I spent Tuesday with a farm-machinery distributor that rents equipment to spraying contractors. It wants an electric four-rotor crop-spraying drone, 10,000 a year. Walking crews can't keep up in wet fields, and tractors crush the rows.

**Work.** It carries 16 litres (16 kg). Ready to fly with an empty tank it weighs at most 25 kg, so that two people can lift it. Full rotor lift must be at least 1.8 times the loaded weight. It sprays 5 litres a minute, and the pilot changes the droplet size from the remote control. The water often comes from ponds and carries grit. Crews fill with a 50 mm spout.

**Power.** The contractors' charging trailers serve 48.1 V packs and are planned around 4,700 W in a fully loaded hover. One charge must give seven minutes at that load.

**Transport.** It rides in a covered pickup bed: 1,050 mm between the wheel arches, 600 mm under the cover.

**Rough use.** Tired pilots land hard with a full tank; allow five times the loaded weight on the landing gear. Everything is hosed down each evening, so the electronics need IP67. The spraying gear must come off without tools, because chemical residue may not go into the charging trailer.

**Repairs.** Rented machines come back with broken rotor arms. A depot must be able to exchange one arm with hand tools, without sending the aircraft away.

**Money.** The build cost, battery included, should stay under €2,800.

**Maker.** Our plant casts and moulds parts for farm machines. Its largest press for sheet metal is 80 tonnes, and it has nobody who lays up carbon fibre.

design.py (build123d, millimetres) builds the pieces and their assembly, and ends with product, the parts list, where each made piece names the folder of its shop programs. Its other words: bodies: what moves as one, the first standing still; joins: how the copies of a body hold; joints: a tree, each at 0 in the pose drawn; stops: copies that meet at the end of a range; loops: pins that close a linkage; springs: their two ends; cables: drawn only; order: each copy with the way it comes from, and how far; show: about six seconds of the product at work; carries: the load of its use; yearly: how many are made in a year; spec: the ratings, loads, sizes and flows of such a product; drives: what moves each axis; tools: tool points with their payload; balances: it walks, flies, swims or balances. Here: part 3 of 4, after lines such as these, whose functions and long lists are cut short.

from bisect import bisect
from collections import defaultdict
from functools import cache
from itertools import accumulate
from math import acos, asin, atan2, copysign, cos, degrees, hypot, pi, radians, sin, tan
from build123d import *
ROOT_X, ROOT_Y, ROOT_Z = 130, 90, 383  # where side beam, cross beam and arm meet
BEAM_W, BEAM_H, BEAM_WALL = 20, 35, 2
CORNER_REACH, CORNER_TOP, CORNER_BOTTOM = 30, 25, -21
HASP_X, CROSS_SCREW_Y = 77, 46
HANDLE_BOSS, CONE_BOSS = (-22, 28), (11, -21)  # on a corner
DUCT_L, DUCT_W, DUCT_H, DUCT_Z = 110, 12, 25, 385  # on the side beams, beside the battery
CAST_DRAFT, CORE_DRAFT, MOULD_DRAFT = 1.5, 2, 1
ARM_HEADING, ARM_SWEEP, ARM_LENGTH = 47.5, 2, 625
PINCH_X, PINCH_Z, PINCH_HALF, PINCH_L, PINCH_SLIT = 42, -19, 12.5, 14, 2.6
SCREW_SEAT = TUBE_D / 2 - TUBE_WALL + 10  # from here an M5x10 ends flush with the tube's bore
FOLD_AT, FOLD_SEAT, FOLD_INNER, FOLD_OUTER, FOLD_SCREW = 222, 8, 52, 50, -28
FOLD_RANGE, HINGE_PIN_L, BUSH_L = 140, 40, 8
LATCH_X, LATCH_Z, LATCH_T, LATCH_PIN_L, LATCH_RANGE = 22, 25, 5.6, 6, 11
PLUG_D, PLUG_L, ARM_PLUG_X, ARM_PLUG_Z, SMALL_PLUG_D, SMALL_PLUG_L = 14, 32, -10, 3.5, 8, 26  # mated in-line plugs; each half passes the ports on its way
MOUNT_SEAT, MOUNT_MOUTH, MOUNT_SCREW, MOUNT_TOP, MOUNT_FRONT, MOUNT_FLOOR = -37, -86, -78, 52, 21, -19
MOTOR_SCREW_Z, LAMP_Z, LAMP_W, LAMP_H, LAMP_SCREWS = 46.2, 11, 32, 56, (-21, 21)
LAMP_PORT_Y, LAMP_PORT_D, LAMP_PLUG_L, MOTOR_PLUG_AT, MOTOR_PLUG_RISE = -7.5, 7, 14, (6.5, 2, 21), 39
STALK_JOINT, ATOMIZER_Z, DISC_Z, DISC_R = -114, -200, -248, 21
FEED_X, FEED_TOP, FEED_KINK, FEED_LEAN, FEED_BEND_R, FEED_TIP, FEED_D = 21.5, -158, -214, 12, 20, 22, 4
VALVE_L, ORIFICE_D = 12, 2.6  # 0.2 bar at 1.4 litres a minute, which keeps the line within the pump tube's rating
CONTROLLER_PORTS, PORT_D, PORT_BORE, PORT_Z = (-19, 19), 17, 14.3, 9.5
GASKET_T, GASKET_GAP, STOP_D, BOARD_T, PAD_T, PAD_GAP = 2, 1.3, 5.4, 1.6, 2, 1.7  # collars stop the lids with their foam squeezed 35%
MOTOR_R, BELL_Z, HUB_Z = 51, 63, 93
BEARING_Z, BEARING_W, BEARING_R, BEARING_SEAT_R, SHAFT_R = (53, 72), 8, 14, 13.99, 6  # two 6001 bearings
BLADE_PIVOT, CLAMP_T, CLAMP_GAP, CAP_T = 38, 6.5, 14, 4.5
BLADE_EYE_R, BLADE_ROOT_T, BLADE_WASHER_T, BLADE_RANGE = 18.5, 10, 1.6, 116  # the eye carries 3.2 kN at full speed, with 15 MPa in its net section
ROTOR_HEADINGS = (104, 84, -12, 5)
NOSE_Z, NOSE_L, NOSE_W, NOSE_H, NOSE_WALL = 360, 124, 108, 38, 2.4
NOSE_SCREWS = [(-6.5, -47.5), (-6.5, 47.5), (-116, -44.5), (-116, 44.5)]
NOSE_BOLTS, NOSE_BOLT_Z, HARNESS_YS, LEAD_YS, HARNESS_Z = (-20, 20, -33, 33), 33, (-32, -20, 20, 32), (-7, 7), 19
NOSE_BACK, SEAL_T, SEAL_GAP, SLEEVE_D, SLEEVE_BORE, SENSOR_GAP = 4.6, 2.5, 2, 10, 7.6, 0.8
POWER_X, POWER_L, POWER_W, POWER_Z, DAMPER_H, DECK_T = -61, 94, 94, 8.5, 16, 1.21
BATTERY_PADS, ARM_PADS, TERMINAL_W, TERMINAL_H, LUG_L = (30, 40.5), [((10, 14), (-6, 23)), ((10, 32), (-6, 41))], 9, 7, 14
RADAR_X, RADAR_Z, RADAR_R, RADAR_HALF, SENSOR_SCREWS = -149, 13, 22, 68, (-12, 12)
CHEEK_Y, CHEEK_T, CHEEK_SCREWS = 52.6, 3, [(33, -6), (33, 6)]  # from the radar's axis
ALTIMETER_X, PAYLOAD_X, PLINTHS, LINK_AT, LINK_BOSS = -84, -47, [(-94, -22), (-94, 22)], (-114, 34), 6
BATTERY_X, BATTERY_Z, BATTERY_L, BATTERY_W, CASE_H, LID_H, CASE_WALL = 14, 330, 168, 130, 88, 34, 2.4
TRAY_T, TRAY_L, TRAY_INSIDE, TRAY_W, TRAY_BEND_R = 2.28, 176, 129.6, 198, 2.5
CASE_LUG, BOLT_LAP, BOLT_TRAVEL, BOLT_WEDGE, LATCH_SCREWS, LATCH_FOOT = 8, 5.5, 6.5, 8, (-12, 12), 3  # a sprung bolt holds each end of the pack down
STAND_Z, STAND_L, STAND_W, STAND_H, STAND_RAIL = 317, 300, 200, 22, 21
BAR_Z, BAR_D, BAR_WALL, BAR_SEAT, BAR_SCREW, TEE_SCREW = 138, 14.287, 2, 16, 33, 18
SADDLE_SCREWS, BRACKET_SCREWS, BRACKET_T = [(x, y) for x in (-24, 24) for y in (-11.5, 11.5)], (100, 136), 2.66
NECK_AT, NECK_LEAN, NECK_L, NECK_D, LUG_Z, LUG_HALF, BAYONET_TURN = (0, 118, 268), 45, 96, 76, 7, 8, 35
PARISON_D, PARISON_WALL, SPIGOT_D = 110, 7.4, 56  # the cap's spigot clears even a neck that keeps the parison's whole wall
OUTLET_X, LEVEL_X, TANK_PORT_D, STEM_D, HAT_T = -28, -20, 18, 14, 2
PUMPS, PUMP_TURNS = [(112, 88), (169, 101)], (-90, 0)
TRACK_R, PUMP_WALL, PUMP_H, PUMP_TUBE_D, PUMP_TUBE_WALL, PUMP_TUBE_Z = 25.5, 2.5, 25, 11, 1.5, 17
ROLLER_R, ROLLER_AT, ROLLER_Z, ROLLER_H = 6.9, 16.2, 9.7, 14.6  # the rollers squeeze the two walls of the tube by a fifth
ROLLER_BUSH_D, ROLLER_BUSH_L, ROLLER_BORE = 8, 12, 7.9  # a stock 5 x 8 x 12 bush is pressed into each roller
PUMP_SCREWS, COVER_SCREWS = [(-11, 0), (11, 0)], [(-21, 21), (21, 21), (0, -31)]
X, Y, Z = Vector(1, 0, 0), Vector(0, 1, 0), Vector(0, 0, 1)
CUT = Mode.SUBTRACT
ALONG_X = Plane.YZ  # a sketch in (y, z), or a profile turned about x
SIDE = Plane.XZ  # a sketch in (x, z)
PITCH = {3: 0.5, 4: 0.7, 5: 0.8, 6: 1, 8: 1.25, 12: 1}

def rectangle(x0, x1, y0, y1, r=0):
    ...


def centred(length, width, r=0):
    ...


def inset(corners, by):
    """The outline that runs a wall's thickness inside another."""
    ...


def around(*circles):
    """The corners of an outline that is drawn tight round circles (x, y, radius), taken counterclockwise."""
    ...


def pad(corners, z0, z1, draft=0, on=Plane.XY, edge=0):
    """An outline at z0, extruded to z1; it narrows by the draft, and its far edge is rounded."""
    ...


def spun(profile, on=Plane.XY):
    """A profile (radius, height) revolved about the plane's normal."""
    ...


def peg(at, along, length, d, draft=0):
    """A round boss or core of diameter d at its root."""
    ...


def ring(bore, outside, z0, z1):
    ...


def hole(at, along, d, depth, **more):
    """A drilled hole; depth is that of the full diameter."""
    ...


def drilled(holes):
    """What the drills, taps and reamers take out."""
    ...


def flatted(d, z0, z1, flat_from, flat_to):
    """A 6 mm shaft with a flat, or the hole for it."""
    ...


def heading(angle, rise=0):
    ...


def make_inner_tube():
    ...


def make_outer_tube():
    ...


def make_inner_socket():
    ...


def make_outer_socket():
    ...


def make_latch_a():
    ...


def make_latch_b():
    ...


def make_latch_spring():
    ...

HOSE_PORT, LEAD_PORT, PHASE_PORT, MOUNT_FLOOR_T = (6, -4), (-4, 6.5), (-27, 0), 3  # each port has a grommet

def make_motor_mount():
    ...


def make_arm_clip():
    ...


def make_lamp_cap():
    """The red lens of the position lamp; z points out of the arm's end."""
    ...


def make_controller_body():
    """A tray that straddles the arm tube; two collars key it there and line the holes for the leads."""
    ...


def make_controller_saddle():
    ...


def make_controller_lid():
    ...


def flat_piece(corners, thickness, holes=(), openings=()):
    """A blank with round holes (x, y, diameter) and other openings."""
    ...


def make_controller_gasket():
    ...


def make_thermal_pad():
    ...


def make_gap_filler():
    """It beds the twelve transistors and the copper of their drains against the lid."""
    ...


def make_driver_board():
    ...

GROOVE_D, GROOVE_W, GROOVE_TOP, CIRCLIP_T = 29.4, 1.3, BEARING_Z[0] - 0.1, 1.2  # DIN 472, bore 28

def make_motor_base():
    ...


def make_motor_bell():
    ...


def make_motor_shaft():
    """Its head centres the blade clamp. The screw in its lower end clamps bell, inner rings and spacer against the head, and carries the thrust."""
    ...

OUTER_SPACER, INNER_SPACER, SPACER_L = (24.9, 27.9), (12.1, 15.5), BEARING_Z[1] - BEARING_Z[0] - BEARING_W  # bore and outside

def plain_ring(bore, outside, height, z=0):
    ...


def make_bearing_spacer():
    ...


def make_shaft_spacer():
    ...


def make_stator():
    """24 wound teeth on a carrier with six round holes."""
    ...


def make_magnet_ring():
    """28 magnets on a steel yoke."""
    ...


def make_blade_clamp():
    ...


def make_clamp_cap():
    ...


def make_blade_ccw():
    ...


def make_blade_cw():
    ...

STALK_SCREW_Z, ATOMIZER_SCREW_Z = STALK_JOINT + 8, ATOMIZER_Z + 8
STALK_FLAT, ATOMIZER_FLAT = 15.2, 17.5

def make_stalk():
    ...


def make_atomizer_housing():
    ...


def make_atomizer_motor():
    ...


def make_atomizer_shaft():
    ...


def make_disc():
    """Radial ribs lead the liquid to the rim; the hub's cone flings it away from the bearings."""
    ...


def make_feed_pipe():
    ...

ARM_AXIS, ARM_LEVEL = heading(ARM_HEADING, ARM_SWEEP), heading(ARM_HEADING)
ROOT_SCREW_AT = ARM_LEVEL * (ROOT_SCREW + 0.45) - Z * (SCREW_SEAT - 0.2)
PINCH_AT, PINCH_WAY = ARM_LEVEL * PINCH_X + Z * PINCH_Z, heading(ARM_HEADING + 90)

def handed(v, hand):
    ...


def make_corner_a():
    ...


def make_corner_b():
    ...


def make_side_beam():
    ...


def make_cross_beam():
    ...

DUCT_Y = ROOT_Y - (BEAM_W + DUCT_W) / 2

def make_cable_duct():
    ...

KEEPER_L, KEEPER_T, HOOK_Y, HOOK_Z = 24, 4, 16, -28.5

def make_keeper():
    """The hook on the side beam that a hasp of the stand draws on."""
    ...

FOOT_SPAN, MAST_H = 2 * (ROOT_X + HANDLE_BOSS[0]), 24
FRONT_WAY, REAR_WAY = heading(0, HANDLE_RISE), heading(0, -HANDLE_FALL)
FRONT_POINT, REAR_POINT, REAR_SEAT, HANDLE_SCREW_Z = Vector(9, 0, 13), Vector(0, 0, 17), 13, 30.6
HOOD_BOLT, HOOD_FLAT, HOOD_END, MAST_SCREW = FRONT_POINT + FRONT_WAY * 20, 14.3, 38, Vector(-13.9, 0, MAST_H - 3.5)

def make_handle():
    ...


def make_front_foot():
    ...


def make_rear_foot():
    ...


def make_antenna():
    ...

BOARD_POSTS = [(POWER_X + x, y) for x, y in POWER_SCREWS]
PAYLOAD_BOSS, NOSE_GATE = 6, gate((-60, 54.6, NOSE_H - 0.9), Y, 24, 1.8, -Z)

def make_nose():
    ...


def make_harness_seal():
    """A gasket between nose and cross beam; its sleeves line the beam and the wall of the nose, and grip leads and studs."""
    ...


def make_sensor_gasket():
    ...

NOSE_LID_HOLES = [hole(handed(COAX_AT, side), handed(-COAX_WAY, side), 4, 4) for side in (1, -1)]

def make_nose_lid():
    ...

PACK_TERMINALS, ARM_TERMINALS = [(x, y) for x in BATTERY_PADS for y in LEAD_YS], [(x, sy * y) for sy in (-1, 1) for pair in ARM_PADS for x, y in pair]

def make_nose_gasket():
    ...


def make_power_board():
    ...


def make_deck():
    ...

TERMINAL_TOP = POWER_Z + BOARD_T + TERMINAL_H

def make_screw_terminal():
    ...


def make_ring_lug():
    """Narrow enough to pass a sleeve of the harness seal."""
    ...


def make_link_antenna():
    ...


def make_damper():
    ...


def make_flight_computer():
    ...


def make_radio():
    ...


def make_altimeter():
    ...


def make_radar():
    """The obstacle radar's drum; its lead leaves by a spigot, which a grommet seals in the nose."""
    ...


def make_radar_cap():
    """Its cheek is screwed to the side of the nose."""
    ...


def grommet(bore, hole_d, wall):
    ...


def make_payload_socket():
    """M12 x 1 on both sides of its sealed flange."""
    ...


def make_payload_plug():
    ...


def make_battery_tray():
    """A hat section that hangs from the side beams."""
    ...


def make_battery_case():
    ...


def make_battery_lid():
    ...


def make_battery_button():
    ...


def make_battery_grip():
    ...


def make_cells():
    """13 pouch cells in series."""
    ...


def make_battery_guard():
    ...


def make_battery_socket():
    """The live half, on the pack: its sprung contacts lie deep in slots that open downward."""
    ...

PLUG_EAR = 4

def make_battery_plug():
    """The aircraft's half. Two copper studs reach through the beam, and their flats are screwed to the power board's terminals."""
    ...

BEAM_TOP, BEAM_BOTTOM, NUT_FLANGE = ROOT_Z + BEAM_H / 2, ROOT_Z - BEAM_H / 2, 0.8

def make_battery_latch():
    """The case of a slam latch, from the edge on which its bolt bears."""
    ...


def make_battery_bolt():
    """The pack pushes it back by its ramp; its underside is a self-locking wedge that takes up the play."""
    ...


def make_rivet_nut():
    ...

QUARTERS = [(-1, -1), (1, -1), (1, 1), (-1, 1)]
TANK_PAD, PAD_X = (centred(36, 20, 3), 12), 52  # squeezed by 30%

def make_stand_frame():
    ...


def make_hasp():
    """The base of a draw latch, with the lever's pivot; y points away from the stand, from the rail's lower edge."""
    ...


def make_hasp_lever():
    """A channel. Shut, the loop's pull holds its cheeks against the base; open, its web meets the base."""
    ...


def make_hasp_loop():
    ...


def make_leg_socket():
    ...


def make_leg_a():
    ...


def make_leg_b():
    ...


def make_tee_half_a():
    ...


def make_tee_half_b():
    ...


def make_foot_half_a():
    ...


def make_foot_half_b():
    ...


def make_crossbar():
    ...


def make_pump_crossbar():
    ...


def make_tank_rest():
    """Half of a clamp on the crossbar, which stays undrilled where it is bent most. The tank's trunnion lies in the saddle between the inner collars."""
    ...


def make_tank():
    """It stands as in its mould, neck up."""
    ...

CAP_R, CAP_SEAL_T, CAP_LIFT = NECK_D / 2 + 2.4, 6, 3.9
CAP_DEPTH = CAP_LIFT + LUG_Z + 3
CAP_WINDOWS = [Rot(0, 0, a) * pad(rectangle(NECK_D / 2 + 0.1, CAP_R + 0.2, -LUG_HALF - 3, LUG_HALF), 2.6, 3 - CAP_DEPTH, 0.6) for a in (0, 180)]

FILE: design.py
def make_tank_cap():
    """A bayonet cap, from the face that squeezes its seal."""
    r = SPIGOT_D / 2
    with BuildPart() as part:
        add(spun([(CAP_R + 0.15, -CAP_DEPTH), (CAP_R + 3, -CAP_DEPTH), (CAP_R + 2.7, 2.6, 1.5), (4, 2.6), (4, 0), (r - 2.2, 0), (r - 1.9, -8.5),
                  (r - 0.6, -8.5), (r - 0.06, -CAP_SEAL_T), (r, 0), (CAP_R, 0)]))
        add([Rot(0, 0, a) * pad(rectangle(CAP_R + 2, CAP_R + 5, -1.2, 1.2, 0.8), -CAP_DEPTH, 0, MOULD_DRAFT) for a in range(10, 360, 20)])
        for a in (0, 180):
            add(Rot(0, 0, a) * pad(rectangle(NECK_D / 2 + 0.3, CAP_R + 0.2, -LUG_HALF - 2.7, LUG_HALF - 0.3), -CAP_DEPTH, 3 - CAP_DEPTH))
            add(Rot(0, 0, a) * pad(rectangle(NECK_D / 2 - 0.2, CAP_R, LUG_HALF + 0.2, LUG_HALF + 2.6), 0, -CAP_DEPTH, 0.6))  # the stop
        add(CAP_WINDOWS, mode=CUT)
        detent = [(-LUG_HALF - 2.6, 3 - CAP_DEPTH), (-LUG_HALF - 0.1, 3 - CAP_DEPTH), (-LUG_HALF - 0.7, 3.6 - CAP_DEPTH)]
        add([Rot(0, 0, a) * pad(detent, NECK_D / 2 + 0.3, CAP_R, on=ALONG_X) for a in (0, 180)])
    return part.part


def make_cap_seal():
    with BuildPart() as part:
        add(ring(SPIGOT_D, NECK_D - 0.4, 0, CAP_SEAL_T))
    return part.part


def make_tank_pad():
    return flat_piece(*TANK_PAD)


def make_vent():
    with BuildPart() as part:
        add(spun([(1.5, -5), (3.8, -5), (4.5, -2.65), (4, -2.65), (4, 0), (7, 0), (7, 4, 1.5), (1.5, 4)]))
    return part.part


STEM = [(STEM_D / 2 + 0.3, -HAT_T), (STEM_D / 2 + 0.3, 9), (STEM_D / 2 + 0.9, 9), (STEM_D / 2 - 0.5, 12), (0, 12)]  # barbed, from the tank's skin inward


def make_tank_grommet():
    """A stem pushed into it swells it against the drilled hole, however thick the blown wall is there."""
    with BuildPart() as part:
        add([ring(STEM_D, TANK_PORT_D + 0.1, 0, 9), ring(STEM_D, TANK_PORT_D + 7, -HAT_T, 0)])
    return part.part


def make_level_sensor():
    with BuildPart() as part:
        add(spun([(0, -11), (14, -11, 2), (14, -HAT_T), *STEM]))
    return part.part


OUTLET_WAY, OUTLET_BEND = heading(20, -18), Vector(0, 0, -8)


def make_outlet():
    with BuildPart() as part:
        add([spun([(0, -15), (8, -15, 4), (8, -4), (13, -4), (13, -HAT_T), *STEM]), peg(OUTLET_BEND, OUTLET_WAY, 22, 14)])
        add([peg((0, 0, 12), -Z, 23, 9), peg(OUTLET_BEND, OUTLET_WAY, 22, 9)], mode=CUT)
    return part.part


# Pumps

PUMP_R = TRACK_R + PUMP_WALL
PUMP_PLAN = [(PUMP_R, -PUMP_R, 1.5), (PUMP_R, PUMP_R, PUMP_R), (-PUMP_R, PUMP_R, PUMP_R), (-PUMP_R, -PUMP_R, 1.5)]
PUMP_TUBE_R, PUMP_TUBE_TAIL = TRACK_R - PUMP_TUBE_D / 2, PUMP_R + 5
ROLLERS = [heading(a) * ROLLER_AT for a in (90, 210, 330)]
BRACKET = ([(90, 146, 6), (90, 68, 14), (134, 68, 14), (190, 84, 12), (190, 120, 12), (146, 124, 6), (146, 146, 6)], BRACKET_T,
           [*[(x, BAR_Z, 4.5) for x in BRACKET_SCREWS], *[(x, z, 12.2) for x, z in PUMPS],
            *[(x + p.X, z + p.Y, 3.4) for (x, z), turn in zip(PUMPS, PUMP_TURNS) for p in (Vector(*screw).rotate(Axis.Z, turn) for screw in PUMP_SCREWS)]])


def make_pump_bracket():
    return flat_piece(*BRACKET)


def make_pump_housing():
    with BuildPart() as part:
        add(pad(PUMP_PLAN, 0, PUMP_H, 0.6))
        add([peg((x, y, 0), Z, PUMP_H, 7.5, 0.6) for x, y in COVER_SCREWS])
        add(pad(inset([(x, y, r if r > 2 else 0) for x, y, r in PUMP_PLAN], PUMP_WALL - 0.15), PUMP_H, PUMP_WALL, 0.6), mode=CUT)
        for x in (-PUMP_TUBE_R, PUMP_TUBE_R):
            add(pad([(x - 5.2, PUMP_TUBE_Z - 5.5, 4.8), (x + 5.2, PUMP_TUBE_Z - 5.5, 4.8), (x + 5.5, PUMP_H + 1), (x - 5.5, PUMP_H + 1)], TRACK_R - 1,
                    PUMP_R + 1, on=SIDE), mode=CUT)
        add([peg((0, 0, 0), Z, 3, 12.2), *[peg((x, y, 0), Z, 3, 3.4) for x, y in PUMP_SCREWS],
             *[peg((x, y, PUMP_H), -Z, 14, 2.6, 0.5) for x, y in COVER_SCREWS]], mode=CUT)
        add([peg((x, y, 0), Z, 9, 3.4, 1) for x, y in COVER_SCREWS], mode=CUT)
    return part.part


def make_pump_cover():
    with BuildPart() as part:
        add([pad(PUMP_PLAN, 0, PUMP_WALL), *[peg((x, y, 0), Z, PUMP_WALL, 7.5) for x, y in COVER_SCREWS]])
        add(spun([(17, PUMP_WALL), (19, PUMP_WALL), (18.7, PUMP_WALL + 1.5), (17.3, PUMP_WALL + 1.5)]))
        add([peg((x, y, 0), Z, 3, 3.2) for x, y in COVER_SCREWS], mode=CUT)
    return part.part


ROTOR_FOOT, ROTOR_Z, ROTOR_TOP, DRIVE_END, ROTOR_BORE = PUMP_WALL + 0.2, 5, PUMP_H - 0.2, 22, 6.04  # it floats between floor and cover
ROTOR_HOLES = [hole(Z * ROTOR_FOOT, Z, 4.9, PUMP_H), *[hole(p + Z * ROTOR_Z, Z, 4.8, 7, ream=4.98) for p in ROLLERS]]


@cache
def rotor_casting():
    with BuildPart() as part:
        add(pad(around(*[(p.X, p.Y, 5.5) for p in ROLLERS]), ROTOR_Z, ROLLER_Z - 0.2, MOULD_DRAFT))
        add([peg((0, 0, ROTOR_Z), Z, ROTOR_TOP - ROTOR_Z, 12, CAST_DRAFT), peg((0, 0, ROTOR_Z), -Z, ROTOR_Z - ROTOR_FOOT, 13.9, CAST_DRAFT)])
        add([peg((0, 0, z), way, (ROTOR_TOP - ROTOR_FOOT) / 2, 4.6, CAST_DRAFT) for z, way in ((ROTOR_FOOT, Z), (ROTOR_TOP, -Z))], mode=CUT)
    return part.part


def make_pump_rotor():
    with BuildPart() as part:
        add(rotor_casting())
        add([*drilled(ROTOR_HOLES), flatted(ROTOR_BORE, 0, PUMP_H, 0, PUMP_H)], mode=CUT)
    return part.part


ROLLER_HOLES = [hole((0, 0, 0), Z, 7.7, ROLLER_H + 2, ream=ROLLER_BORE)]


@cache
def roller_moulding():
    with BuildPart() as part:
        add(spun([(3.68, 0), (ROLLER_R - 0.08, 0, 0.6), (ROLLER_R, ROLLER_H / 2), (ROLLER_R - 0.08, ROLLER_H, 0.6), (3.68, ROLLER_H), (3.6, ROLLER_H / 2)]))
    return part.part


def make_pump_roller():
    with BuildPart() as part:
        add(roller_moulding())
        add(drilled(ROLLER_HOLES), mode=CUT)
    return part.part


def make_pump_tube():
    r = PUMP_TUBE_R
    with BuildPart() as part:
        with BuildLine() as path:
            Line((r, -PUMP_TUBE_TAIL), (r, 0))
            ThreePointArc((r, 0), (0, r), (-r, 0))
            Line((-r, 0), (-r, -PUMP_TUBE_TAIL))
        with BuildSketch(Plane((r, -PUMP_TUBE_TAIL, 0), z_dir=Y)):
            Circle(PUMP_TUBE_D / 2)
            Circle(PUMP_TUBE_D / 2 - PUMP_TUBE_WALL, mode=CUT)
        sweep(path=path.line)
    return part.part


def make_pump_motor():
    z = -BRACKET_T
    with BuildPart() as part:
        add(spun([(3.05, 1), (6, 1), (6, z), (14, z), (14, z - 27), (13.4, z - 28), (14, z - 29), (14, z - 62, 2), (0, z - 62), (0, z - 10), (3.05, z - 10)]))
        add([peg((x, y, z), -Z, 7, 3) for x, y in PUMP_SCREWS], mode=CUT)
    return part.part


def make_pump_shaft():
    with BuildPart() as part:
        add(flatted(6, -BRACKET_T - 9.9, DRIVE_END, 2, DRIVE_END))
    return part.part


def push_fitting(*ports):
    """A hose fitting whose barbed stem, along z, holds a pump's tube in the slot of the housing; ports: the ways of its other mouths."""
    bore = PUMP_TUBE_D - 2 * PUMP_TUBE_WALL
    with BuildPart() as part:
        add([spun([(0, -12), (5.5, -12, 3), (5.5, 0), (bore / 2, 0), (bore / 2, 8.5), (bore / 2 + 0.5, 8.5), (bore / 2 - 0.3, 12), (0, 12)]),
             *[peg((0, 0, -6.5), way, 11, 10.6) for way in ports]])
        add([peg((0, 0, 12), -Z, 21, 6), *[peg((0, 0, -6.5), way, 11, 6.4) for way in ports]], mode=CUT)
    return part.part


def make_hose_elbow():
    return push_fitting(X)


def make_hose_tee():
    return push_fitting(X, Y)


MANIFOLD_Y, MANIFOLD_X = (HARNESS_YS[2] + HARNESS_YS[3]) / 2, 17


def make_manifold():
    """One inlet below, and two bulkhead stems through the rear beam."""
    stems = [y - MANIFOLD_Y for y in HARNESS_YS[2:]]
    with BuildPart() as part:
        add([pad(centred(25, 14, 4), 0, MANIFOLD_X + 6, on=ALONG_X), peg((MANIFOLD_X, 0, 0), -Z, 18, 11.5),
             *[peg((0, y, 0), -X, BEAM_W, SLEEVE_D) for y in stems]])
        add([peg((-BEAM_WALL - 0.1, y, 0), -X, 3, SLEEVE_D + 1, 12) for y in stems])
        add([pad(centred(19, 8, 3), 3, MANIFOLD_X + 3, on=ALONG_X), peg((MANIFOLD_X, 0, 0), -Z, 18, 8), *[peg((4, y, 0), -X, BEAM_W + 4, 6) for y in stems]],
            mode=CUT)
    return part.part


# Standard parts

def socket_key(z, flats, depth, draft=0):
    return pad([((heading(a) * (flats / 3 ** 0.5)).X, (heading(a) * (flats / 3 ** 0.5)).Y) for a in range(0, 360, 60)], z, z - depth, draft)


def shank(d, length):
    return [(0, -length), (0.385 * d, -length), (d / 2, 0.12 * d - length), (d / 2, 0)]


def cap_screw(d, length):
    """ISO 4762"""
    head, key = {3: (5.5, 2.5), 4: (7, 3), 5: (8.5, 4), 6: (10, 5), 8: (13, 6)}[d]
    with BuildPart() as part:
        add(spun([*shank(d, length), (head / 2, 0), (head / 2, 0.9 * d), (0.45 * head, d), (0, d)]))
        add(socket_key(d, key, 0.55 * d), mode=CUT)
    return part.part


def button_screw(d, length):
    """ISO 7380"""
    head, key = {3: (5.7, 2), 4: (7.6, 2.5), 5: (9.5, 3), 6: (10.5, 4), 8: (14, 5)}[d]
    with BuildPart() as part:
        add(spun([*shank(d, length), (head / 2, 0), (head / 2, 0.08 * d), (0.42 * head, 0.32 * d), (0.24 * head, 0.55 * d), (0, 0.55 * d)]))
        add(socket_key(0.55 * d, key, 0.35 * d), mode=CUT)
    return part.part


def countersunk_screw(d, length):
    """ISO 10642"""
    with BuildPart() as part:
        add(spun([*shank(d, length)[:-1], (d / 2, -0.62 * d), (1.12 * d, 0), (0, 0)]))
        add(socket_key(0, 0.625 * d, 0.45 * d), mode=CUT)
    return part.part


def tapping_screw(d, length):
    with BuildPart() as part:
        add(spun([(0, -length), (0.1 * d, -length), (d / 2, 0.8 * d - length), (d / 2, 0), (0.95 * d, 0), (0.95 * d, 0.48 * d), (0.62 * d, 0.83 * d),
                  (0, 0.83 * d)]))
        add([pad(centred(a * d, b * d), 0.83 * d, 0.35 * d) for a, b in ((0.9, 0.22), (0.22, 0.9))], mode=CUT)
    return part.part


def lock_nut(d):
    """ISO 10511"""
    flats, body, high = {3: (5.5, 2.4, 3.9), 4: (7, 3.2, 5), 6: (10, 5.2, 7)}[d]
    with BuildPart() as part:
        add([socket_key(body, flats, body), peg((0, 0, body), Z, high - body, 0.94 * flats, 14)])
        add(peg((0, 0, 0), Z, high, d), mode=CUT)
    return part.part


def shoulder_screw(d, shoulder, thread, length, head, high):
    """ISO 7379"""
    with BuildPart() as part:
        add(spun([(0, -shoulder - length), (thread / 2, -shoulder - length), (thread / 2, -shoulder), (d / 2 - 0.015, -shoulder), (d / 2 - 0.015, 0),
                  (head / 2, 0), (head / 2, high - 0.5), (head / 2 - 0.5, high), (0, high)]))
        add(socket_key(high, d / 2, high / 2), mode=CUT)
    return part.part


def set_screw(d, length):
    """ISO 4026"""
    with BuildPart() as part:
        add(spun([*shank(d, length), (0, 0)]))
        add(socket_key(0, d / 2, length / 2), mode=CUT)
    return part.part


def make_circlip():
    with BuildPart() as part:
        add([ring(GROOVE_D - 5.6, GROOVE_D, 0, CIRCLIP_T), *[peg((11.6, y, 0), Z, CIRCLIP_T, 4.2) for y in (-4.6, 4.6)]])
        add([pad(rectangle(0, 20, -2.5, 2.5), 0, CIRCLIP_T), *[peg((11.6, y, 0), Z, CIRCLIP_T, 2) for y in (-4.6, 4.6)]], mode=CUT)
    return part.part


def make_check_valve():
    """It shuts the line when the pump stops, and its orifice shares the flow evenly whatever the aircraft's tilt. Its poppet is left off."""
    grip, top = FEED_D / 2 - 0.02, VALVE_L + 12
    with BuildPart() as part:
        add(spun([(grip, -11), (4.2, -11), (4.2, -2), (4.75, 0), (4.75, top), (3, top), (3, VALVE_L), (2, VALVE_L), (2, 1.5), (ORIFICE_D / 2, 1),
                  (ORIFICE_D / 2, 0), (grip, 0)]))
    return part.part


def inline_plug(d, length):
    """A sealed, keyed plug in its socket, along z; the two halves are one piece."""
    r, joint = d / 2, length / 2
    with BuildPart() as part:
        add(spun([(0, 0), (r - 1, 0), (r, 3), (r, joint - 0.4), (r - 0.4, joint), (r, joint + 0.4), (r, length - 3), (r - 1, length), (0, length)]))
    return part.part


def make_hinge_bush():
    with BuildPart() as part:
        add([ring(8.04, 10, 1 - BUSH_L, 0), ring(8.04, 15, 0, 1)])
    return part.part


def make_dowel():
    with BuildPart() as part:
        add(spun([(0, 0), (2, 0), (2.5, 0.5), (2.5, 17.5), (2, 18), (0, 18)]))
    return part.part


def make_lamp():
    """Potted, with a sealed socket on its back."""
    with BuildPart() as part:
        add([pad(centred(24, 26, 2), 0, 3), peg((LAMP_PORT_Y, 0, 0), -Z, 7, LAMP_PORT_D - 0.2)])
        add([peg((x, y, 3), Z, 2.5, 5, 20) for x in (-5, 5) for y in (-7, 7)])
        add(peg((LAMP_PORT_Y, 0, -1), -Z, 6, 5), mode=CUT)
    return part.part


def make_lamp_plug():
    with BuildPart() as part:
        add(spun([(0, -1), (2.2, -1), (2.53, -1.5), (2.53, -7), (3.3, -7), (2.5, -LAMP_PLUG_L), (0, -LAMP_PLUG_L)]))
    return part.part


# The pieces: how each is built, and what it is made of or bought as

CAST, NYLON, EXTRUDED, DRAWN, SHEET = "aluminium A380", "PA6-GF30", "aluminium 6063-T6", "aluminium 6061-T6", "aluminium 5052-H32"
STRONG = "aluminium 7075-T6"  # legs and crossbars are the full tank's springs in a hard landing, even on two feet
DARK, GREY, BLACK, RED = "#2b2c32 paint", "#4a4a53 paint", "#222328 plastic", "#e0281e plastic"
SHAPES, PIECES = {}, {}


def made(name, make, material, finish, **more):
    SHAPES[name], PIECES[name] = make, {"folder": name.lower().replace(" ", "_"), "material": material, "finish": finish, **more}


def bought(name, make, sold_as, finish, **more):
    SHAPES[name], PIECES[name] = make, {"bought": sold_as, "finish": finish, **more}


def thread(d, start, end, male=False):
    return {"male": male, "d": d, "pitch": PITCH[d], "from": list(start), "to": list(end)}


made("Corner A", make_corner_a, CAST, DARK)
made("Corner B", make_corner_b, CAST, DARK)
made("Side beam", make_side_beam, EXTRUDED, GREY)
made("Cross beam", make_cross_beam, EXTRUDED, GREY)
made("Keeper", make_keeper, EXTRUDED, DARK)
made("Handle", make_handle, DRAWN, DARK)
made("Front handle foot", make_front_foot, CAST, DARK)
made("Rear handle foot", make_rear_foot, CAST, DARK)
made("Nose", make_nose, CAST, "#33343c paint")
made("Nose lid", make_nose_lid, "PC-ABS V0", RED)
made("Nose gasket", make_nose_gasket, "foam", "black foam")  # every foam here is closed-cell EPDM
made("Radar cap", make_radar_cap, "ASA", "#33343c plastic")
made("Power board", make_power_board, "FR4", "green")
made("Deck", make_deck, SHEET, "aluminium")
made("Battery tray", make_battery_tray, SHEET, DARK)
made("Battery case", make_battery_case, "PC-ABS V0", "#c4c4c8 plastic")
made("Battery lid", make_battery_lid, "PC-ABS V0", "#e8e8ea plastic")
made("Battery grip", make_battery_grip, "rubber EPDM", "black rubber")
made("Inner tube", make_inner_tube, DRAWN, DARK)
made("Outer tube", make_outer_tube, DRAWN, DARK)
made("Inner socket", make_inner_socket, CAST, GREY)
made("Outer socket", make_outer_socket, CAST, DARK)
made("Latch A", make_latch_a, NYLON, RED)
made("Latch B", make_latch_b, NYLON, RED)
made("Latch spring", make_latch_spring, "stainless steel 304", "stainless steel")
made("Motor mount", make_motor_mount, CAST, DARK)
made("Arm clip", make_arm_clip, "TPU", BLACK)
made("Lamp cap", make_lamp_cap, "PC", RED)
made("Controller body", make_controller_body, NYLON, BLACK)
made("Controller saddle", make_controller_saddle, NYLON, BLACK)
made("Controller lid", make_controller_lid, CAST, DARK)
made("Controller gasket", make_controller_gasket, "foam", "black foam")
made("Driver board", make_driver_board, "FR4", "green")
made("Motor base", make_motor_base, CAST, DARK)
made("Motor bell", make_motor_bell, CAST, DARK)

made("Motor shaft", make_motor_shaft, "stainless steel 303", "stainless steel")
made("Bearing spacer", make_bearing_spacer, DRAWN, "aluminium")
made("Blade clamp", make_blade_clamp, CAST, DARK)
made("Clamp cap", make_clamp_cap, CAST, DARK)
made("Blade CCW", make_blade_ccw, NYLON, "#3a3b40 plastic")  # glass-filled nylon
made("Blade CW", make_blade_cw, NYLON, "#3a3b40 plastic")
made("Stalk", make_stalk, NYLON, BLACK)
made("Atomizer housing", make_atomizer_housing, NYLON, BLACK)
made("Feed pipe", make_feed_pipe, "stainless steel 316", "stainless steel")
made("Disc", make_disc, "acetal (POM)", "#8c8c90 plastic")
made("Stand frame", make_stand_frame, CAST, DARK)
made("Leg socket", make_leg_socket, CAST, DARK)
made("Leg A", make_leg_a, STRONG, DARK)
made("Leg B", make_leg_b, STRONG, DARK)
made("Tee half A", make_tee_half_a, NYLON, BLACK)
made("Tee half B", make_tee_half_b, NYLON, BLACK)
made("Foot half A", make_foot_half_a, NYLON, "#3a3b40 plastic")
made("Foot half B", make_foot_half_b, NYLON, "#3a3b40 plastic")
made("Crossbar", make_crossbar, STRONG, DARK)
made("Pump crossbar", make_pump_crossbar, STRONG, DARK)
made("Tank rest", make_tank_rest, NYLON, BLACK)
made("Tank", make_tank, "HDPE", "#f0efe8 plastic")
made("Tank cap", make_tank_cap, "PP", BLACK)
made("Cap seal", make_cap_seal, "foam", "black foam")
made("Tank pad", make_tank_pad, "foam", "black foam")
made("Pump bracket", make_pump_bracket, SHEET, DARK)
made("Pump housing", make_pump_housing, NYLON, BLACK)
made("Pump cover", make_pump_cover, NYLON, BLACK)
made("Pump rotor", make_pump_rotor, CAST, "aluminium")
made("Pump roller", make_pump_roller, "acetal (POM)", "white plastic")
made("Shaft spacer", make_shaft_spacer, DRAWN, "aluminium")
made("Harness seal", make_harness_seal, "rubber EPDM", "black rubber")
made("Sensor gasket", make_sensor_gasket, "rubber EPDM", "black rubber")

MOTOR_KIT = "frameless outrunner motor 88 x 16, 24 slots, 28 poles, 100 rpm/V, 48 V, 1200 W and 3200 W peak"
ATOMIZER_MOTOR = "sealed brushless motor 28 mm with two ball bearings and driver, 48 V 60 W, 16000 rpm"
PUMP_MOTOR = "brushless gear motor 28 mm with Hall sensors, CAN driver and two ball bearings, planetary 12:1, 48 V 60 W, 600 rpm"
bought("Stator", make_stator, MOTOR_KIT, "copper", material="electrical steel M270-35A", grams=520)
bought("Magnet ring", make_magnet_ring, MOTOR_KIT, "steel", material="mild steel S235", grams=165)
bought("Bearing inner ring", lambda: plain_ring(2 * SHAFT_R, 17.1, BEARING_W), "BEARING 6001", "steel")
bought("Bearing outer ring", lambda: plain_ring(17.7, 2 * BEARING_R, BEARING_W), "BEARING 6001", "steel")
bought("Atomizer motor", make_atomizer_motor, ATOMIZER_MOTOR, "#85858c paint", grams=80,
       threads=[thread(3, (-14.3, 0, ATOMIZER_SCREW_Z), (-7.5, 0, ATOMIZER_SCREW_Z))])
bought("Atomizer shaft", make_atomizer_shaft, ATOMIZER_MOTOR, "stainless steel", material="stainless steel 304",
       threads=[thread(3, (0, 0, DISC_Z + 3), (0, 0, DISC_Z + 11))])
bought("Pump motor", make_pump_motor, PUMP_MOTOR, DARK, grams=190, threads=[thread(3, (x, y, -BRACKET_T), (x, y, -BRACKET_T - 7)) for x, y in PUMP_SCREWS])
bought("Pump shaft", make_pump_shaft, PUMP_MOTOR, "stainless steel", material="stainless steel 304")
bought("Pump tube", make_pump_tube, "chemical-resistant peristaltic pump hose 8 x 11", "#d8d0b0 rubber", material="TPE", tube=PUMP_TUBE_D)
bought("Hose elbow", make_hose_elbow, "barbed hose elbow 8 with clamp sleeve", BLACK, material="PP")
bought("Hose tee", make_hose_tee, "barbed three-way hose elbow 8 with clamp sleeves", BLACK, material="PP")
bought("Manifold", make_manifold, "push-in bulkhead Y fitting 8 to 2 x 6", BLACK, material="PP")
bought("Outlet", make_outlet, "barbed tank elbow 10 with mesh strainer", "#d8d4c4 plastic", material="PP")
bought("Tank grommet", make_tank_grommet, "top-hat tank grommet 14 x 18, for walls of 2 to 8", "black rubber", material="rubber EPDM")
bought("Check valve", make_check_valve, "push-in anti-drip check valve 6 to 4, opening at 0.15 bar, with a metering orifice of 2.6", BLACK, material="PP")
bought("Vent", make_vent, "snap-in breather valve 8 mm with seal", BLACK, material="PP")
bought("Level sensor", make_level_sensor, "push-in ultrasonic level sensor with CAN, 48 V 0.3 W", BLACK, grams=18)
bought("Antenna", make_antenna, "helical RTK antenna", "#33343c plastic", grams=28)
bought("Link antenna", make_link_antenna, "sealed stub antenna 2.4 GHz with M6 stud and coaxial lead", BLACK, grams=6,
       threads=[thread(6, (0, 0, 0), (0, 0, LINK_BOSS), True)])
bought("Radar", make_radar, "obstacle radar 24 GHz, 12 V 5 W", "#8a8884 plastic", grams=240)
bought("Altimeter", make_altimeter, "terrain radar 24 GHz, 12 V 1.5 W", BLACK, grams=55, threads=[thread(4, (0, y, 0), (0, y, 9)) for y in SENSOR_SCREWS])
bought("Flight computer", make_flight_computer, "flight computer with inertial sensors, 12 V 4 W", "aluminium", grams=75)
bought("Radio", make_radio, "RTK receiver and radio link, 12 V 3 W", BLACK, grams=35)
bought("Damper", make_damper, "vibration damper M3 male-female 7 x 16", "black plastic", grams=2,
       threads=[thread(3, (0, 0, 0), (0, 0, -5.5), True), thread(3, (0, 0, DAMPER_H), (0, 0, DAMPER_H - 6))])
bought("Thermal pad", make_thermal_pad, "self-adhesive thermal pad 6 x 31 x 2, 3 W/mK", "grey rubber", material="rubber")
bought("Gap filler", make_gap_filler, "dispensed silicone thermal gap filler, 6 W/mK", "grey rubber", material="silicone")
for bore, size, wall in ((1.9, 4, NOSE_WALL), (8, 10, MOUNT_FLOOR_T)):
    bought(f"Grommet {size}", lambda sizes=(bore, size, wall): grommet(*sizes), f"cable grommet {bore} x {size} x {wall}", "black rubber",
           material="rubber EPDM")
bought("Port seal", lambda: plain_ring(0, PORT_BORE, 3), "non-slump polyurethane sealant, injected round the pigtails", "grey rubber", material="rubber")
bought("Arm plug", lambda: inline_plug(PLUG_D, PLUG_L), "sealed in-line plug and socket, two 4 mm contacts and 3 signal pins, 100 V, 50 A and 100 A peak", BLACK,
       grams=12)
bought("Motor plug", lambda: inline_plug(PLUG_D, PLUG_L), "sealed in-line plug and socket, three 4 mm contacts, 100 V, 50 A and 100 A peak", BLACK, grams=14)
bought("Atomizer plug", lambda: inline_plug(SMALL_PLUG_D, SMALL_PLUG_L), "sealed snap-in plug and socket 8 mm, 3-pole, 60 V 4 A", BLACK, grams=4)
bought("Lamp plug", make_lamp_plug, "sealed plug 5 mm, 2-pole, 60 V 1 A", BLACK, grams=1)
bought("Screw terminal", make_screw_terminal, "board screw terminal M4, 9 x 9, 16 pins, 180 A", "nickel", material="brass",
       threads=[thread(4, (0, 0, TERMINAL_H), (0, 0, 0.5))])
bought("Ring lug", make_ring_lug, "narrow crimp ring lug M4, 4 mm2", "nickel", material="copper")
bought("Cable duct", make_cable_duct, "self-adhesive cable duct 12 x 25 with lid, 110 long", BLACK, material="PVC")
bought("Payload socket", make_payload_socket, "sealed panel socket M12, L-coded, 5-pole, 63 V 16 A, with leads", "nickel", grams=14,
       threads=[thread(12, (0, 0, 0), (0, 0, PAYLOAD_BOSS), True), thread(12, (0, 0, -3), (0, 0, -11), True)])
bought("Payload plug", make_payload_plug, "sealed elbow plug M12, L-coded, 5-pole, 63 V 16 A", BLACK, grams=16, threads=[thread(12, (0, 0, -3), (0, 0, -11.5))])
bought("Circlip", make_circlip, "internal circlip DIN 472 28 x 1.2", "stainless steel", material="stainless spring steel 301", flexible=True)
bought("Battery button", make_battery_button, "sealed snap-in push button 12 mm, 12 V 0.1 A", BLACK, grams=5)
bought("Lamp", make_lamp, "potted LED lamp module IP67 with socket, 48 V 1 W", "white plastic", grams=5)
bought("Cells", make_cells, "lithium polymer pouch cells, 13 in series, 48.1 V 16 Ah, 25 C", "aluminium", grams=4200)
bought("Battery guard", make_battery_guard,
       "battery protection module 13S, 150 A and 400 A peak, with cell monitor, balancer, CAN, interlock, fuse, precharge, solid-state switch and thermistor",
       BLACK, grams=230)
bought("Battery socket", make_battery_socket, "finger-proof blade socket, 2 poles and 4 signal pins, 150 A and 400 A peak", BLACK, grams=75)
bought("Battery plug", make_battery_plug, "blade plug with guide pins and feed-through studs, 2 poles and 4 signal pins, 150 A and 400 A peak", BLACK, grams=110)
SLAM_LATCH, DRAW_LATCH = "spring-loaded slam latch, 10 mm bolt, 15 N to open, 600 N", "adjustable over-centre draw latch 45 mm, 900 N"
bought("Battery latch", make_battery_latch, SLAM_LATCH, DARK, material=CAST)
bought("Battery bolt", make_battery_bolt, SLAM_LATCH, "stainless steel", material="stainless steel 304")
bought("Rivet nut", make_rivet_nut, "blind rivet nut M4", "stainless steel", material="stainless steel 304", threads=[thread(4, (0, 0, NUT_FLANGE), (0, 0, -9))])
for name, make in (("Hasp", make_hasp), ("Hasp lever", make_hasp_lever), ("Hasp loop", make_hasp_loop)):
    bought(name, make, DRAW_LATCH, "stainless steel", material="stainless steel 304")
bought("Hinge pin", lambda: shoulder_screw(8, HINGE_PIN_L, 6, 11, 13, 5.5), "shoulder screw ISO 7379 8 x 40, class 12.9, black zinc flake", "black zinc steel",
       material="alloy steel 42CrMo4",
       threads=[thread(6, (0, 0, -HINGE_PIN_L), (0, 0, -HINGE_PIN_L - 11), True)])
bought("Latch pin", lambda: shoulder_screw(6, LATCH_PIN_L, 5, 9.5, 10, 4.5), "shoulder screw 6 x 6, M5", "stainless steel", material="stainless steel 304",
       threads=[thread(5, (0, 0, -LATCH_PIN_L), (0, 0, -LATCH_PIN_L - 9.5), True)])
bought("Hinge bush", make_hinge_bush, "flanged bush 8 x 10 x 8, bronze with a PTFE lining", "bronze", material="phosphor bronze")
bought("Blade sleeve", lambda: plain_ring(6.1, 10, CLAMP_GAP), "spacer bush 6 x 10 x 14", "stainless steel", material="stainless steel 304")
bought("Blade washer", lambda: plain_ring(10.1, 26, BLADE_WASHER_T), "PTFE thrust washer 10 x 26 x 1.6", "dark grey plastic", material="PTFE")
bought("Wave washer", lambda: plain_ring(10.5, 20, 0.5), "DIN137 M10", "stainless steel")
bought("Thrust washer", lambda: plain_ring(8.4, 16, 1.6), "ISO7089 M8", "stainless steel")
bought("Roller pin", make_dowel, "ISO2338 5x18", "stainless steel")
bought("Roller bush", lambda: plain_ring(5.04, ROLLER_BUSH_D, ROLLER_BUSH_L), "plain bush 5 x 8 x 12, oil-filled sintered bronze", "bronze",
       material="sintered bronze")
bought("Set screw M3x4", lambda: set_screw(3, 4), "ISO4026 M3x4", "stainless steel")
for size in (3, 4, 6):
    bought(f"Lock nut M{size}", lambda d=size: lock_nut(d), f"ISO10511 M{size}", "stainless steel")
for size in "3x6 3x10 3x45 4x12 4x16 4x35 5x16 5x25 6x25".split():
    bought(f"Cap screw M{size}", lambda s=size: cap_screw(*map(int, s.split("x"))), f"ISO4762 M{size}", "stainless steel")
for size in "3x6 3x8 3x10 3x14 3x25 3x35 4x6 4x10 4x25 4x35 5x10 5x12 5x16 5x40 6x25 8x12".split():
    bought(f"Button screw M{size}", lambda s=size: button_screw(*map(int, s.split("x"))), f"ISO7380 M{size}", "stainless steel")
bought("Countersunk screw M4x12", lambda: countersunk_screw(4, 12), "ISO10642 M4x12", "stainless steel")
bought("Tapping screw 2.9x13", lambda: tapping_screw(2.9, 13), "TAPPING 2.9x13", "stainless steel")


# Where each copy stands, what it moves with, and the order of assembly

PLACES, BODIES, JOINS = defaultdict(list), defaultdict(list, stand=[]), []
JOINTS, STOPS, LOOPS, SPRINGS, DRIVES, CABLES = [], [], [], [], [], []


def spot(place, point):
    return [round(v, 3) for v in (place * Pos(Vector(point))).position]


def way(place, vector):
    return [round(v, 5) for v in ((place * Pos(Vector(vector))).position - place.position).normalized()]


def facing(point, z_dir, x_dir=None):
    return Plane(Vector(point), x_dir=x_dir, z_dir=z_dir).location


class Bench:
    """A sub-assembly. Places and ways are given in its own frame."""

    def __init__(self, name, frame=Location(), body="frame"):
        self.name, self.frame, self.body, self.steps = name, frame, body, []

    def copy(self, piece, place=Location(), body=None):
        PLACES[piece].append(self.frame * place)
        BODIES[body or self.body].append(name := f"{piece}-{len(PLACES[piece])}")
        return name

    def step(self, names, source=None, travel=0, **more):
        self.steps.append({"put": names, **({"from": way(self.frame, source), "travel": travel} if source else {}), **more})

    def put(self, piece, place=Location(), source=None, travel=0, body=None, **joins):
        """One copy; each further word names a join and the copies that it is joined to."""
        self.step([name := self.copy(piece, place, body)], source, travel)
        JOINS.extend([name, other, kind] for kind, others in joins.items() for other in ([others] if isinstance(others, str) else others))
        return name

    def fasten(self, piece, points, source, body=None, locked=None):
        """Screws or nuts, which bear at the points and come from that side; locked: the copy in which thread locker holds them."""
        travel = float(piece.split("x")[-1]) + 3 if "x" in piece else 12
        self.step(names := [self.copy(piece, facing(p, source), body) for p in points], source, travel)
        JOINS.extend([name, locked, "glue"] for name in names if locked)  # a medium grade, which a key undoes
        return names

    def bolt(self, screw, point, source, half):
        """A screw and its lock nut, through work that is twice half thick."""
        head = self.fasten(screw, [Vector(point) + source * half], source)
        return head + self.fasten(f"Lock nut {screw.split()[-1].split('x')[0]}", [Vector(point) - source * half], -source)

    def take(self, other, source=None, travel=0, **more):
        self.steps.append({"group": other.name, "steps": other.steps})
        self.step(["@" + other.name], source, travel, **more)


def hinge(name, on, place, axis=Z, point=(0, 0, 0), **more):
    JOINTS.append({"name": name, "type": "hinge", "on": on, "moves": name, "at": spot(place, point), "axis": way(place, axis), **more})
    return name


def slide(name, place, axis, travel, on="frame", **more):
    return hinge(name, on, place, axis, type="slide", range=[0, travel], **more)


def cable(d, finish, *runs):
    """runs: a body, a frame, and in that frame the points with their directions."""
    CABLES.append({"d": d, "finish": finish, "through": [[body, spot(place, p), way(place, w)] for body, place, *points in runs for p, w in points]})


SIDES = ["front left", "rear left", "rear right", "front right"]
ARMS = [facing((sx * ROOT_X, sy * ROOT_Y, ROOT_Z), (-sx * ARM_LEVEL.X * ARM_AXIS.Z, -sy * ARM_LEVEL.Y * ARM_AXIS.Z, cos(radians(ARM_SWEEP))),
               (sx * ARM_AXIS.X, sy * ARM_AXIS.Y, ARM_AXIS.Z)) for sx, sy in QUARTERS]
ROTOR_ANGLES = [angle - degrees(atan2(sy * ARM_LEVEL.Y, sx * ARM_LEVEL.X)) for angle, (sx, sy) in zip(ROTOR_HEADINGS, QUARTERS)]
# Before an arm is folded, its two blades are laid side by side and turned inward; each pair stands off, to pass the hub of the arm beside it.
STAND_OFF, BLADE_STOWED = 14, 90
STOWED = {f"{side} {joint}": value for side, angle, (sx, sy) in zip(SIDES, ROTOR_ANGLES, QUARTERS)
          for joint, value in (("rotor", round((270 - angle + sy * STAND_OFF) % 360 - 180)), ("blade 1", BLADE_STOWED), ("blade 2", -BLADE_STOWED))}
MOTOR_PLUG, ATOMIZER_PLUG = facing(MOTOR_PLUG_AT, heading(180, MOTOR_PLUG_RISE)), Pos(0, 0, -64 - SMALL_PLUG_L)
LAMP_PLUG = facing((MOUNT_FRONT, LAMP_PORT_Y, LAMP_Z), X)
NOSE, BATTERY, STAND, WORLD = Pos(-ROOT_X - BEAM_W / 2 - SEAL_GAP, 0, NOSE_Z), Pos(BATTERY_X, 0, BATTERY_Z), Pos(0, 0, STAND_Z), Location()
aircraft = Bench("aircraft")  # screws in tapped metal that aren't listed as locked have a nylon locking patch


def build_frame():
    corners, keepers = {}, {}
    place = lambda sx, sy: Pos(sx * ROOT_X, sy * ROOT_Y, ROOT_Z) * Rot(0, 0, 0 if sx > 0 else 180)
    for sy in (-1, 1):
        side = Bench(f"frame side {1 + (sy > 0)}")
        side_beam = side.put("Side beam", Pos(0, sy * ROOT_Y, ROOT_Z))
        for sx in (-1, 1):
            corners[sx, sy] = side.put("Corner A" if sx == sy else "Corner B", place(sx, sy), sx * X, 40, glue=side_beam)
            keepers[sx, sy] = side.put("Keeper", Pos(sx * HASP_X, sy * ROOT_Y, BEAM_TOP) * Rot(0, 0, 0 if sy > 0 else 180), Z, 45)
        side.put("Cable duct", Pos(0, sy * DUCT_Y, DUCT_Z), -sy * Y, 10, glue=side_beam)
        side.fasten("Cap screw M5x16", [(sx * HASP_X, sy * ROOT_Y, BEAM_TOP + KEEPER_T) for sx in (-1, 1)], Z)
        aircraft.take(side, *((Y, 30) if sy > 0 else ()))
        if sy < 0:
            beams = {sx: aircraft.put("Cross beam", Pos(sx * ROOT_X, 0, ROOT_Z) * Rot(0, 0, 90), Y, 30) for sx in (-1, 1)}
    JOINS.extend([corners[sx, sy], beams[sx], "glue"] for sx, sy in QUARTERS)
    for up in (1, -1):
        aircraft.fasten("Button screw M5x12", [(sx * ROOT_X, sy * CROSS_SCREW_Y, ROOT_Z + up * BEAM_H / 2) for sx, sy in QUARTERS], up * Z)
    for (sx, sy), arm in zip(QUARTERS, ARMS):
        inner = Bench(f"{SIDES[ARMS.index(arm)]} inner arm", arm)
        inner_tube = inner.put("Inner tube", clamp=corners[sx, sy])
        fork = inner.put("Inner socket", Pos(FOLD_AT, 0, 0) * Rot(0 if sx == sy else 180, 0, 0), X, 50, glue=inner_tube)
        for up in (1, -1):
            inner.fasten("Button screw M5x10", [(FOLD_AT + FOLD_SCREW, 0, up * SCREW_SEAT)], up * Z, locked=fork)
        aircraft.take(inner, way(arm, X), 55)
        aircraft.fasten("Button screw M5x10", [spot(place(sx, sy), handed(ROOT_SCREW_AT, sx * sy))], -Z, locked=corners[sx, sy])
        aircraft.fasten("Cap screw M5x25", [spot(place(sx, sy), handed(PINCH_AT + PINCH_WAY * PINCH_HALF, sx * sy))],
                        Vector(way(place(sx, sy), handed(PINCH_WAY, sx * sy))))
    aircraft.put("Battery tray", BATTERY * Pos(-BATTERY_X, 0, 0), -Z, 30)
    aircraft.fasten("Button screw M5x12", [(sx * HASP_X, sy * ROOT_Y, BEAM_BOTTOM - TRAY_T) for sx, sy in QUARTERS], -Z)
    for sx in (-1, 1):
        for y in LATCH_SCREWS:
            aircraft.put("Rivet nut", Pos(sx * ROOT_X, y, BEAM_TOP), Z, 15, crimp=beams[sx])
    for sy in (-1, 1):
        aircraft.put("Manifold", Pos(ROOT_X + BEAM_W / 2, sy * MANIFOLD_Y, NOSE_Z + HARNESS_Z), X, 25, snap=beams[1])
    aircraft.put("Harness seal", NOSE * facing((0, 0, 0), X, Z), -X, 25)
    return keepers


def build_handle(sy):
    handle = Bench(f"handle {1 + (sy > 0)}", Pos(FOOT_SPAN / 2, sy * (ROOT_Y + HANDLE_BOSS[1]), ROOT_Z + CORNER_TOP))
    bar = handle.put("Handle")
    handle.put("Front handle foot", Pos(-FOOT_SPAN, 0, 0), Z, 30)
    handle.bolt("Button screw M4x35", HOOD_BOLT - X * FOOT_SPAN, sy * Y, HOOD_FLAT)
    handle.put("Rear handle foot", Location(), REAR_WAY, 30, glue=bar)
    aircraft.take(handle, Z, 20)
    aircraft.fasten("Button screw M5x40", [spot(handle.frame, (0, 0, HANDLE_SCREW_Z))], Z)
    aircraft.fasten("Button screw M5x16", [spot(handle.frame, (-FOOT_SPAN, 0, 4))], Z)
    aircraft.put("Antenna", handle.frame * Pos(-FOOT_SPAN, 0, MAST_H), Z, 15)
    aircraft.fasten("Set screw M3x4", [spot(handle.frame, MAST_SCREW - X * FOOT_SPAN)], -X)


def build_nose():
    nose = Bench("nose", NOSE)
    housing = nose.put("Nose")
    nose.put("Payload socket", Pos(PAYLOAD_X, 0, 0), -Z, 10)
    nose.put("Sensor gasket", Pos(ALTIMETER_X, 0, 0) * Rot(180, 0, 0), -Z, 10)
    nose.put("Altimeter", Pos(ALTIMETER_X, 0, -SENSOR_GAP) * Rot(180, 0, 0), -Z, 10)
    nose.fasten("Button screw M4x10", [(ALTIMETER_X, y, NOSE_WALL) for y in SENSOR_SCREWS], Z)
    nose.put("Link antenna", Pos(*LINK_AT, 0), -Z, 10)
    for x, y in PLINTHS:
        nose.put("Thermal pad", Pos(x, y, POWER_Z - PAD_GAP), Z, 40, glue=housing)
    nose.put("Grommet 10", facing((-NOSE_L, 0, RADAR_Z), X), -X, 8, snap=housing)
    radar = Bench("radar", NOSE * Pos(RADAR_X, 0, RADAR_Z))
    drum = radar.put("Radar")
    for sy in (-1, 1):
        radar.put("Radar cap", facing((0, sy * RADAR_HALF, 0), sy * Y, X), sy * Y, 25, glue=drum)
    nose.take(radar, -X, 20)
    for sy in (-1, 1):
        nose.fasten("Button screw M3x10", [(RADAR_X + x, sy * (CHEEK_Y + CHEEK_T), RADAR_Z + z) for x, z in CHEEK_SCREWS], sy * Y)
    board = Bench("power board", NOSE * Pos(POWER_X, 0, POWER_Z))
    laminate = board.put("Power board")
    for x, y in PACK_TERMINALS + ARM_TERMINALS:
        board.put("Screw terminal", Pos(x, y, BOARD_T), Z, 10, solder=laminate)
    nose.take(board, Z, 40)
    aircraft.take(nose, -X, 25)
    aircraft.fasten("Cap screw M4x12", [spot(NOSE, (SEAL_GAP + BEAM_W, y, NOSE_BOLT_Z)) for y in NOSE_BOLTS[2:]], X)
    aircraft.put("Battery plug", BATTERY, X, 65)
    aircraft.fasten("Cap screw M4x16", [spot(NOSE, (SEAL_GAP + BEAM_W + PLUG_EAR, y, NOSE_BOLT_Z)) for y in NOSE_BOLTS[:2]], X)
    aircraft.fasten("Button screw M4x10", [spot(NOSE, (POWER_X + x, y, 2 * HARNESS_Z - TERMINAL_TOP)) for x, y in PACK_TERMINALS], Z)
    aircraft.step([aircraft.copy("Ring lug", NOSE * Pos(POWER_X + x, y, TERMINAL_TOP)) for x, y in ARM_TERMINALS], Z, 25)
    aircraft.fasten("Button screw M4x6", [spot(NOSE, (POWER_X + x, y, TERMINAL_TOP + 1)) for x, y in ARM_TERMINALS], Z)
    deck_z = POWER_Z + BOARD_T + DAMPER_H
    aircraft.step([aircraft.copy("Damper", NOSE * Pos(x, y, POWER_Z + BOARD_T)) for x, y in BOARD_POSTS], Z, 40)
    deck = aircraft.put("Deck", NOSE * Pos(POWER_X, 0, deck_z), Z, 20)
    aircraft.fasten("Button screw M3x6", [spot(NOSE, (x, y, deck_z + DECK_T)) for x, y in BOARD_POSTS], Z)
    aircraft.put("Flight computer", NOSE * Pos(POWER_X - 2, -14, deck_z + DECK_T), Z, 20, glue=deck)  # both on foam tape
    aircraft.put("Radio", NOSE * Pos(POWER_X - 2, 21, deck_z + DECK_T), Z, 20, glue=deck)
    aircraft.put("Nose gasket", NOSE * Pos(0, 0, NOSE_H), Z, 10)
    lid = Bench("nose lid", NOSE * Pos(0, 0, NOSE_H + GASKET_GAP))
    shell = lid.put("Nose lid")
    for h in NOSE_LID_HOLES:
        lid.put("Grommet 4", facing(h["at"], h["along"]), -h["along"], 8, snap=shell)
    aircraft.take(lid, Z, 12)
    aircraft.fasten("Button screw M3x10", [spot(NOSE, (x, y, NOSE_H + GASKET_GAP + NOSE_WALL)) for x, y in NOSE_SCREWS], Z)


def build_motor(side, end, arm):
    rotor = hinge(f"{side} rotor", arm, end)
    motor = Bench(f"{side} motor", end, arm)
    base = motor.put("Motor base")
    for z in BEARING_Z[::-1]:
        motor.step([outer := motor.copy("Bearing outer ring", Pos(0, 0, z)), motor.copy("Bearing inner ring", Pos(0, 0, z), rotor)], -Z, 35)
        JOINS.append([outer, base, "press"])
        if z == BEARING_Z[1]:
            motor.put("Bearing spacer", Pos(0, 0, z - SPACER_L), -Z, 30)
            motor.put("Shaft spacer", Pos(0, 0, z - SPACER_L), -Z, 30, rotor)
    motor.put("Circlip", Pos(0, 0, GROOVE_TOP - GROOVE_W), -Z, 8, snap=base)
    motor.put("Grommet 10", Pos(*PHASE_PORT, MOUNT_TOP), -Z, 8, snap=base)
    stator = motor.put("Stator", Location(), Z, 25, glue=base)
    return motor, rotor, stator


def build_rotor(k, end, motor, rotor, stator):
    """The bell goes on its motor; the propeller is returned, to be fitted last."""
    side, hand = SIDES[k], QUARTERS[k][0] * QUARTERS[k][1]
    turned = end * Rot(0, 0, ROTOR_ANGLES[k])
    bell = Bench(f"{side} bell", turned, rotor)
    shell = bell.put("Motor bell")
    magnets = bell.put("Magnet ring", Location(), -Z, 25, glue=shell)
    shaft = bell.put("Motor shaft", Location(), Z, 45, press=shell)
    JOINS.extend([f"Bearing inner ring-{2 * k + n}", shaft, "press"] for n in (1, 2))
    motor.take(bell, Z, 40)
    motor.put("Thrust washer", Pos(0, 0, BEARING_Z[0] - 1.6), -Z, 10, rotor)
    motor.fasten("Button screw M8x12", [(0, 0, BEARING_Z[0] - 1.6)], -Z, rotor, locked=shaft)
    DRIVES.append({"joint": rotor, "by": [stator, magnets], "rated": 4.5, "peak": 9, "speed": 3400 * 6, "brake": False})
    propeller = Bench(f"{side} propeller", turned * Pos(0, 0, HUB_Z), rotor)
    clamp = propeller.put("Blade clamp")
    for n in (0, 1):
        pivot = Rot(0, 0, 180 * n) * Pos(BLADE_PIVOT, 0, CLAMP_T)
        joint = f"{side} blade {n + 1}"
        propeller.put("Blade sleeve", pivot, Z, 20)
        propeller.put("Blade washer", pivot, Z, 20)
        blade = propeller.put("Blade CCW" if hand > 0 else "Blade CW", pivot * Pos(0, 0, BLADE_WASHER_T + BLADE_ROOT_T / 2), Z, 20, joint)
        washer = propeller.put("Blade washer", pivot * Pos(0, 0, BLADE_WASHER_T + BLADE_ROOT_T), Z, 15)
        propeller.put("Wave washer", pivot * Pos(0, 0, 2 * BLADE_WASHER_T + BLADE_ROOT_T), Z, 15)
        # Its own spin holds it out; at rest, friction keeps it where it is laid
        hinge(joint, rotor, propeller.frame * pivot, range=[-BLADE_RANGE, BLADE_RANGE], holds_by=[washer, blade])
        STOPS.extend({"joint": joint, "at": sign * BLADE_RANGE, "between": [blade, clamp]} for sign in (-1, 1))
    propeller.put("Clamp cap", Pos(0, 0, CLAMP_T + CLAMP_GAP), Z, 10)
    propeller.fasten("Cap screw M6x25", [(x, 0, CLAMP_T + CLAMP_GAP + CAP_T) for x in (-BLADE_PIVOT, BLADE_PIVOT)], Z, locked=clamp)
    return propeller


def build_atomizer(side, end, arm, mount):
    disc = hinge(f"{side} disc", arm, end)
    atomizer = Bench(f"{side} atomizer", end, arm)
    housing = atomizer.put("Atomizer housing")
    atomizer.step(motor := [atomizer.copy("Atomizer motor"), atomizer.copy("Atomizer shaft", body=disc)], -Z, 30)
    atomizer.fasten("Button screw M3x8", [(-ATOMIZER_FLAT, 0, ATOMIZER_SCREW_Z)], -X, locked=motor[0])
    pipe = atomizer.put("Feed pipe", Location(), -Z, 50, glue=housing)
    atomizer.put("Check valve", Pos(FEED_X, 0, FEED_TOP), Z, 14, press=pipe)  # held by its grab ring
    atomizer.put("Disc", Pos(0, 0, DISC_Z), -Z, 20, disc)
    atomizer.fasten("Button screw M3x8", [(0, 0, DISC_Z)], -Z, disc, locked=motor[1])  # the flat carries the torque
    atomizer.put("Atomizer plug", ATOMIZER_PLUG, Z, 10)
    JOINS.append([atomizer.put("Stalk", Location(), Z, 55), mount, "clamp"])
    atomizer.bolt("Button screw M3x35", (0, 0, STALK_SCREW_Z), Y, STALK_FLAT)
    DRIVES.append({"joint": disc, "by": motor, "rated": 0.03, "peak": 0.07, "speed": 16000 * 6, "brake": False})
    return atomizer


def arm_plug_at(sx):
    """In the corner's passage, under the hose of a front arm and over that of a rear one."""
    return Vector(ARM_PLUG_X, 0, 1.5 + sx * ARM_PLUG_Z)
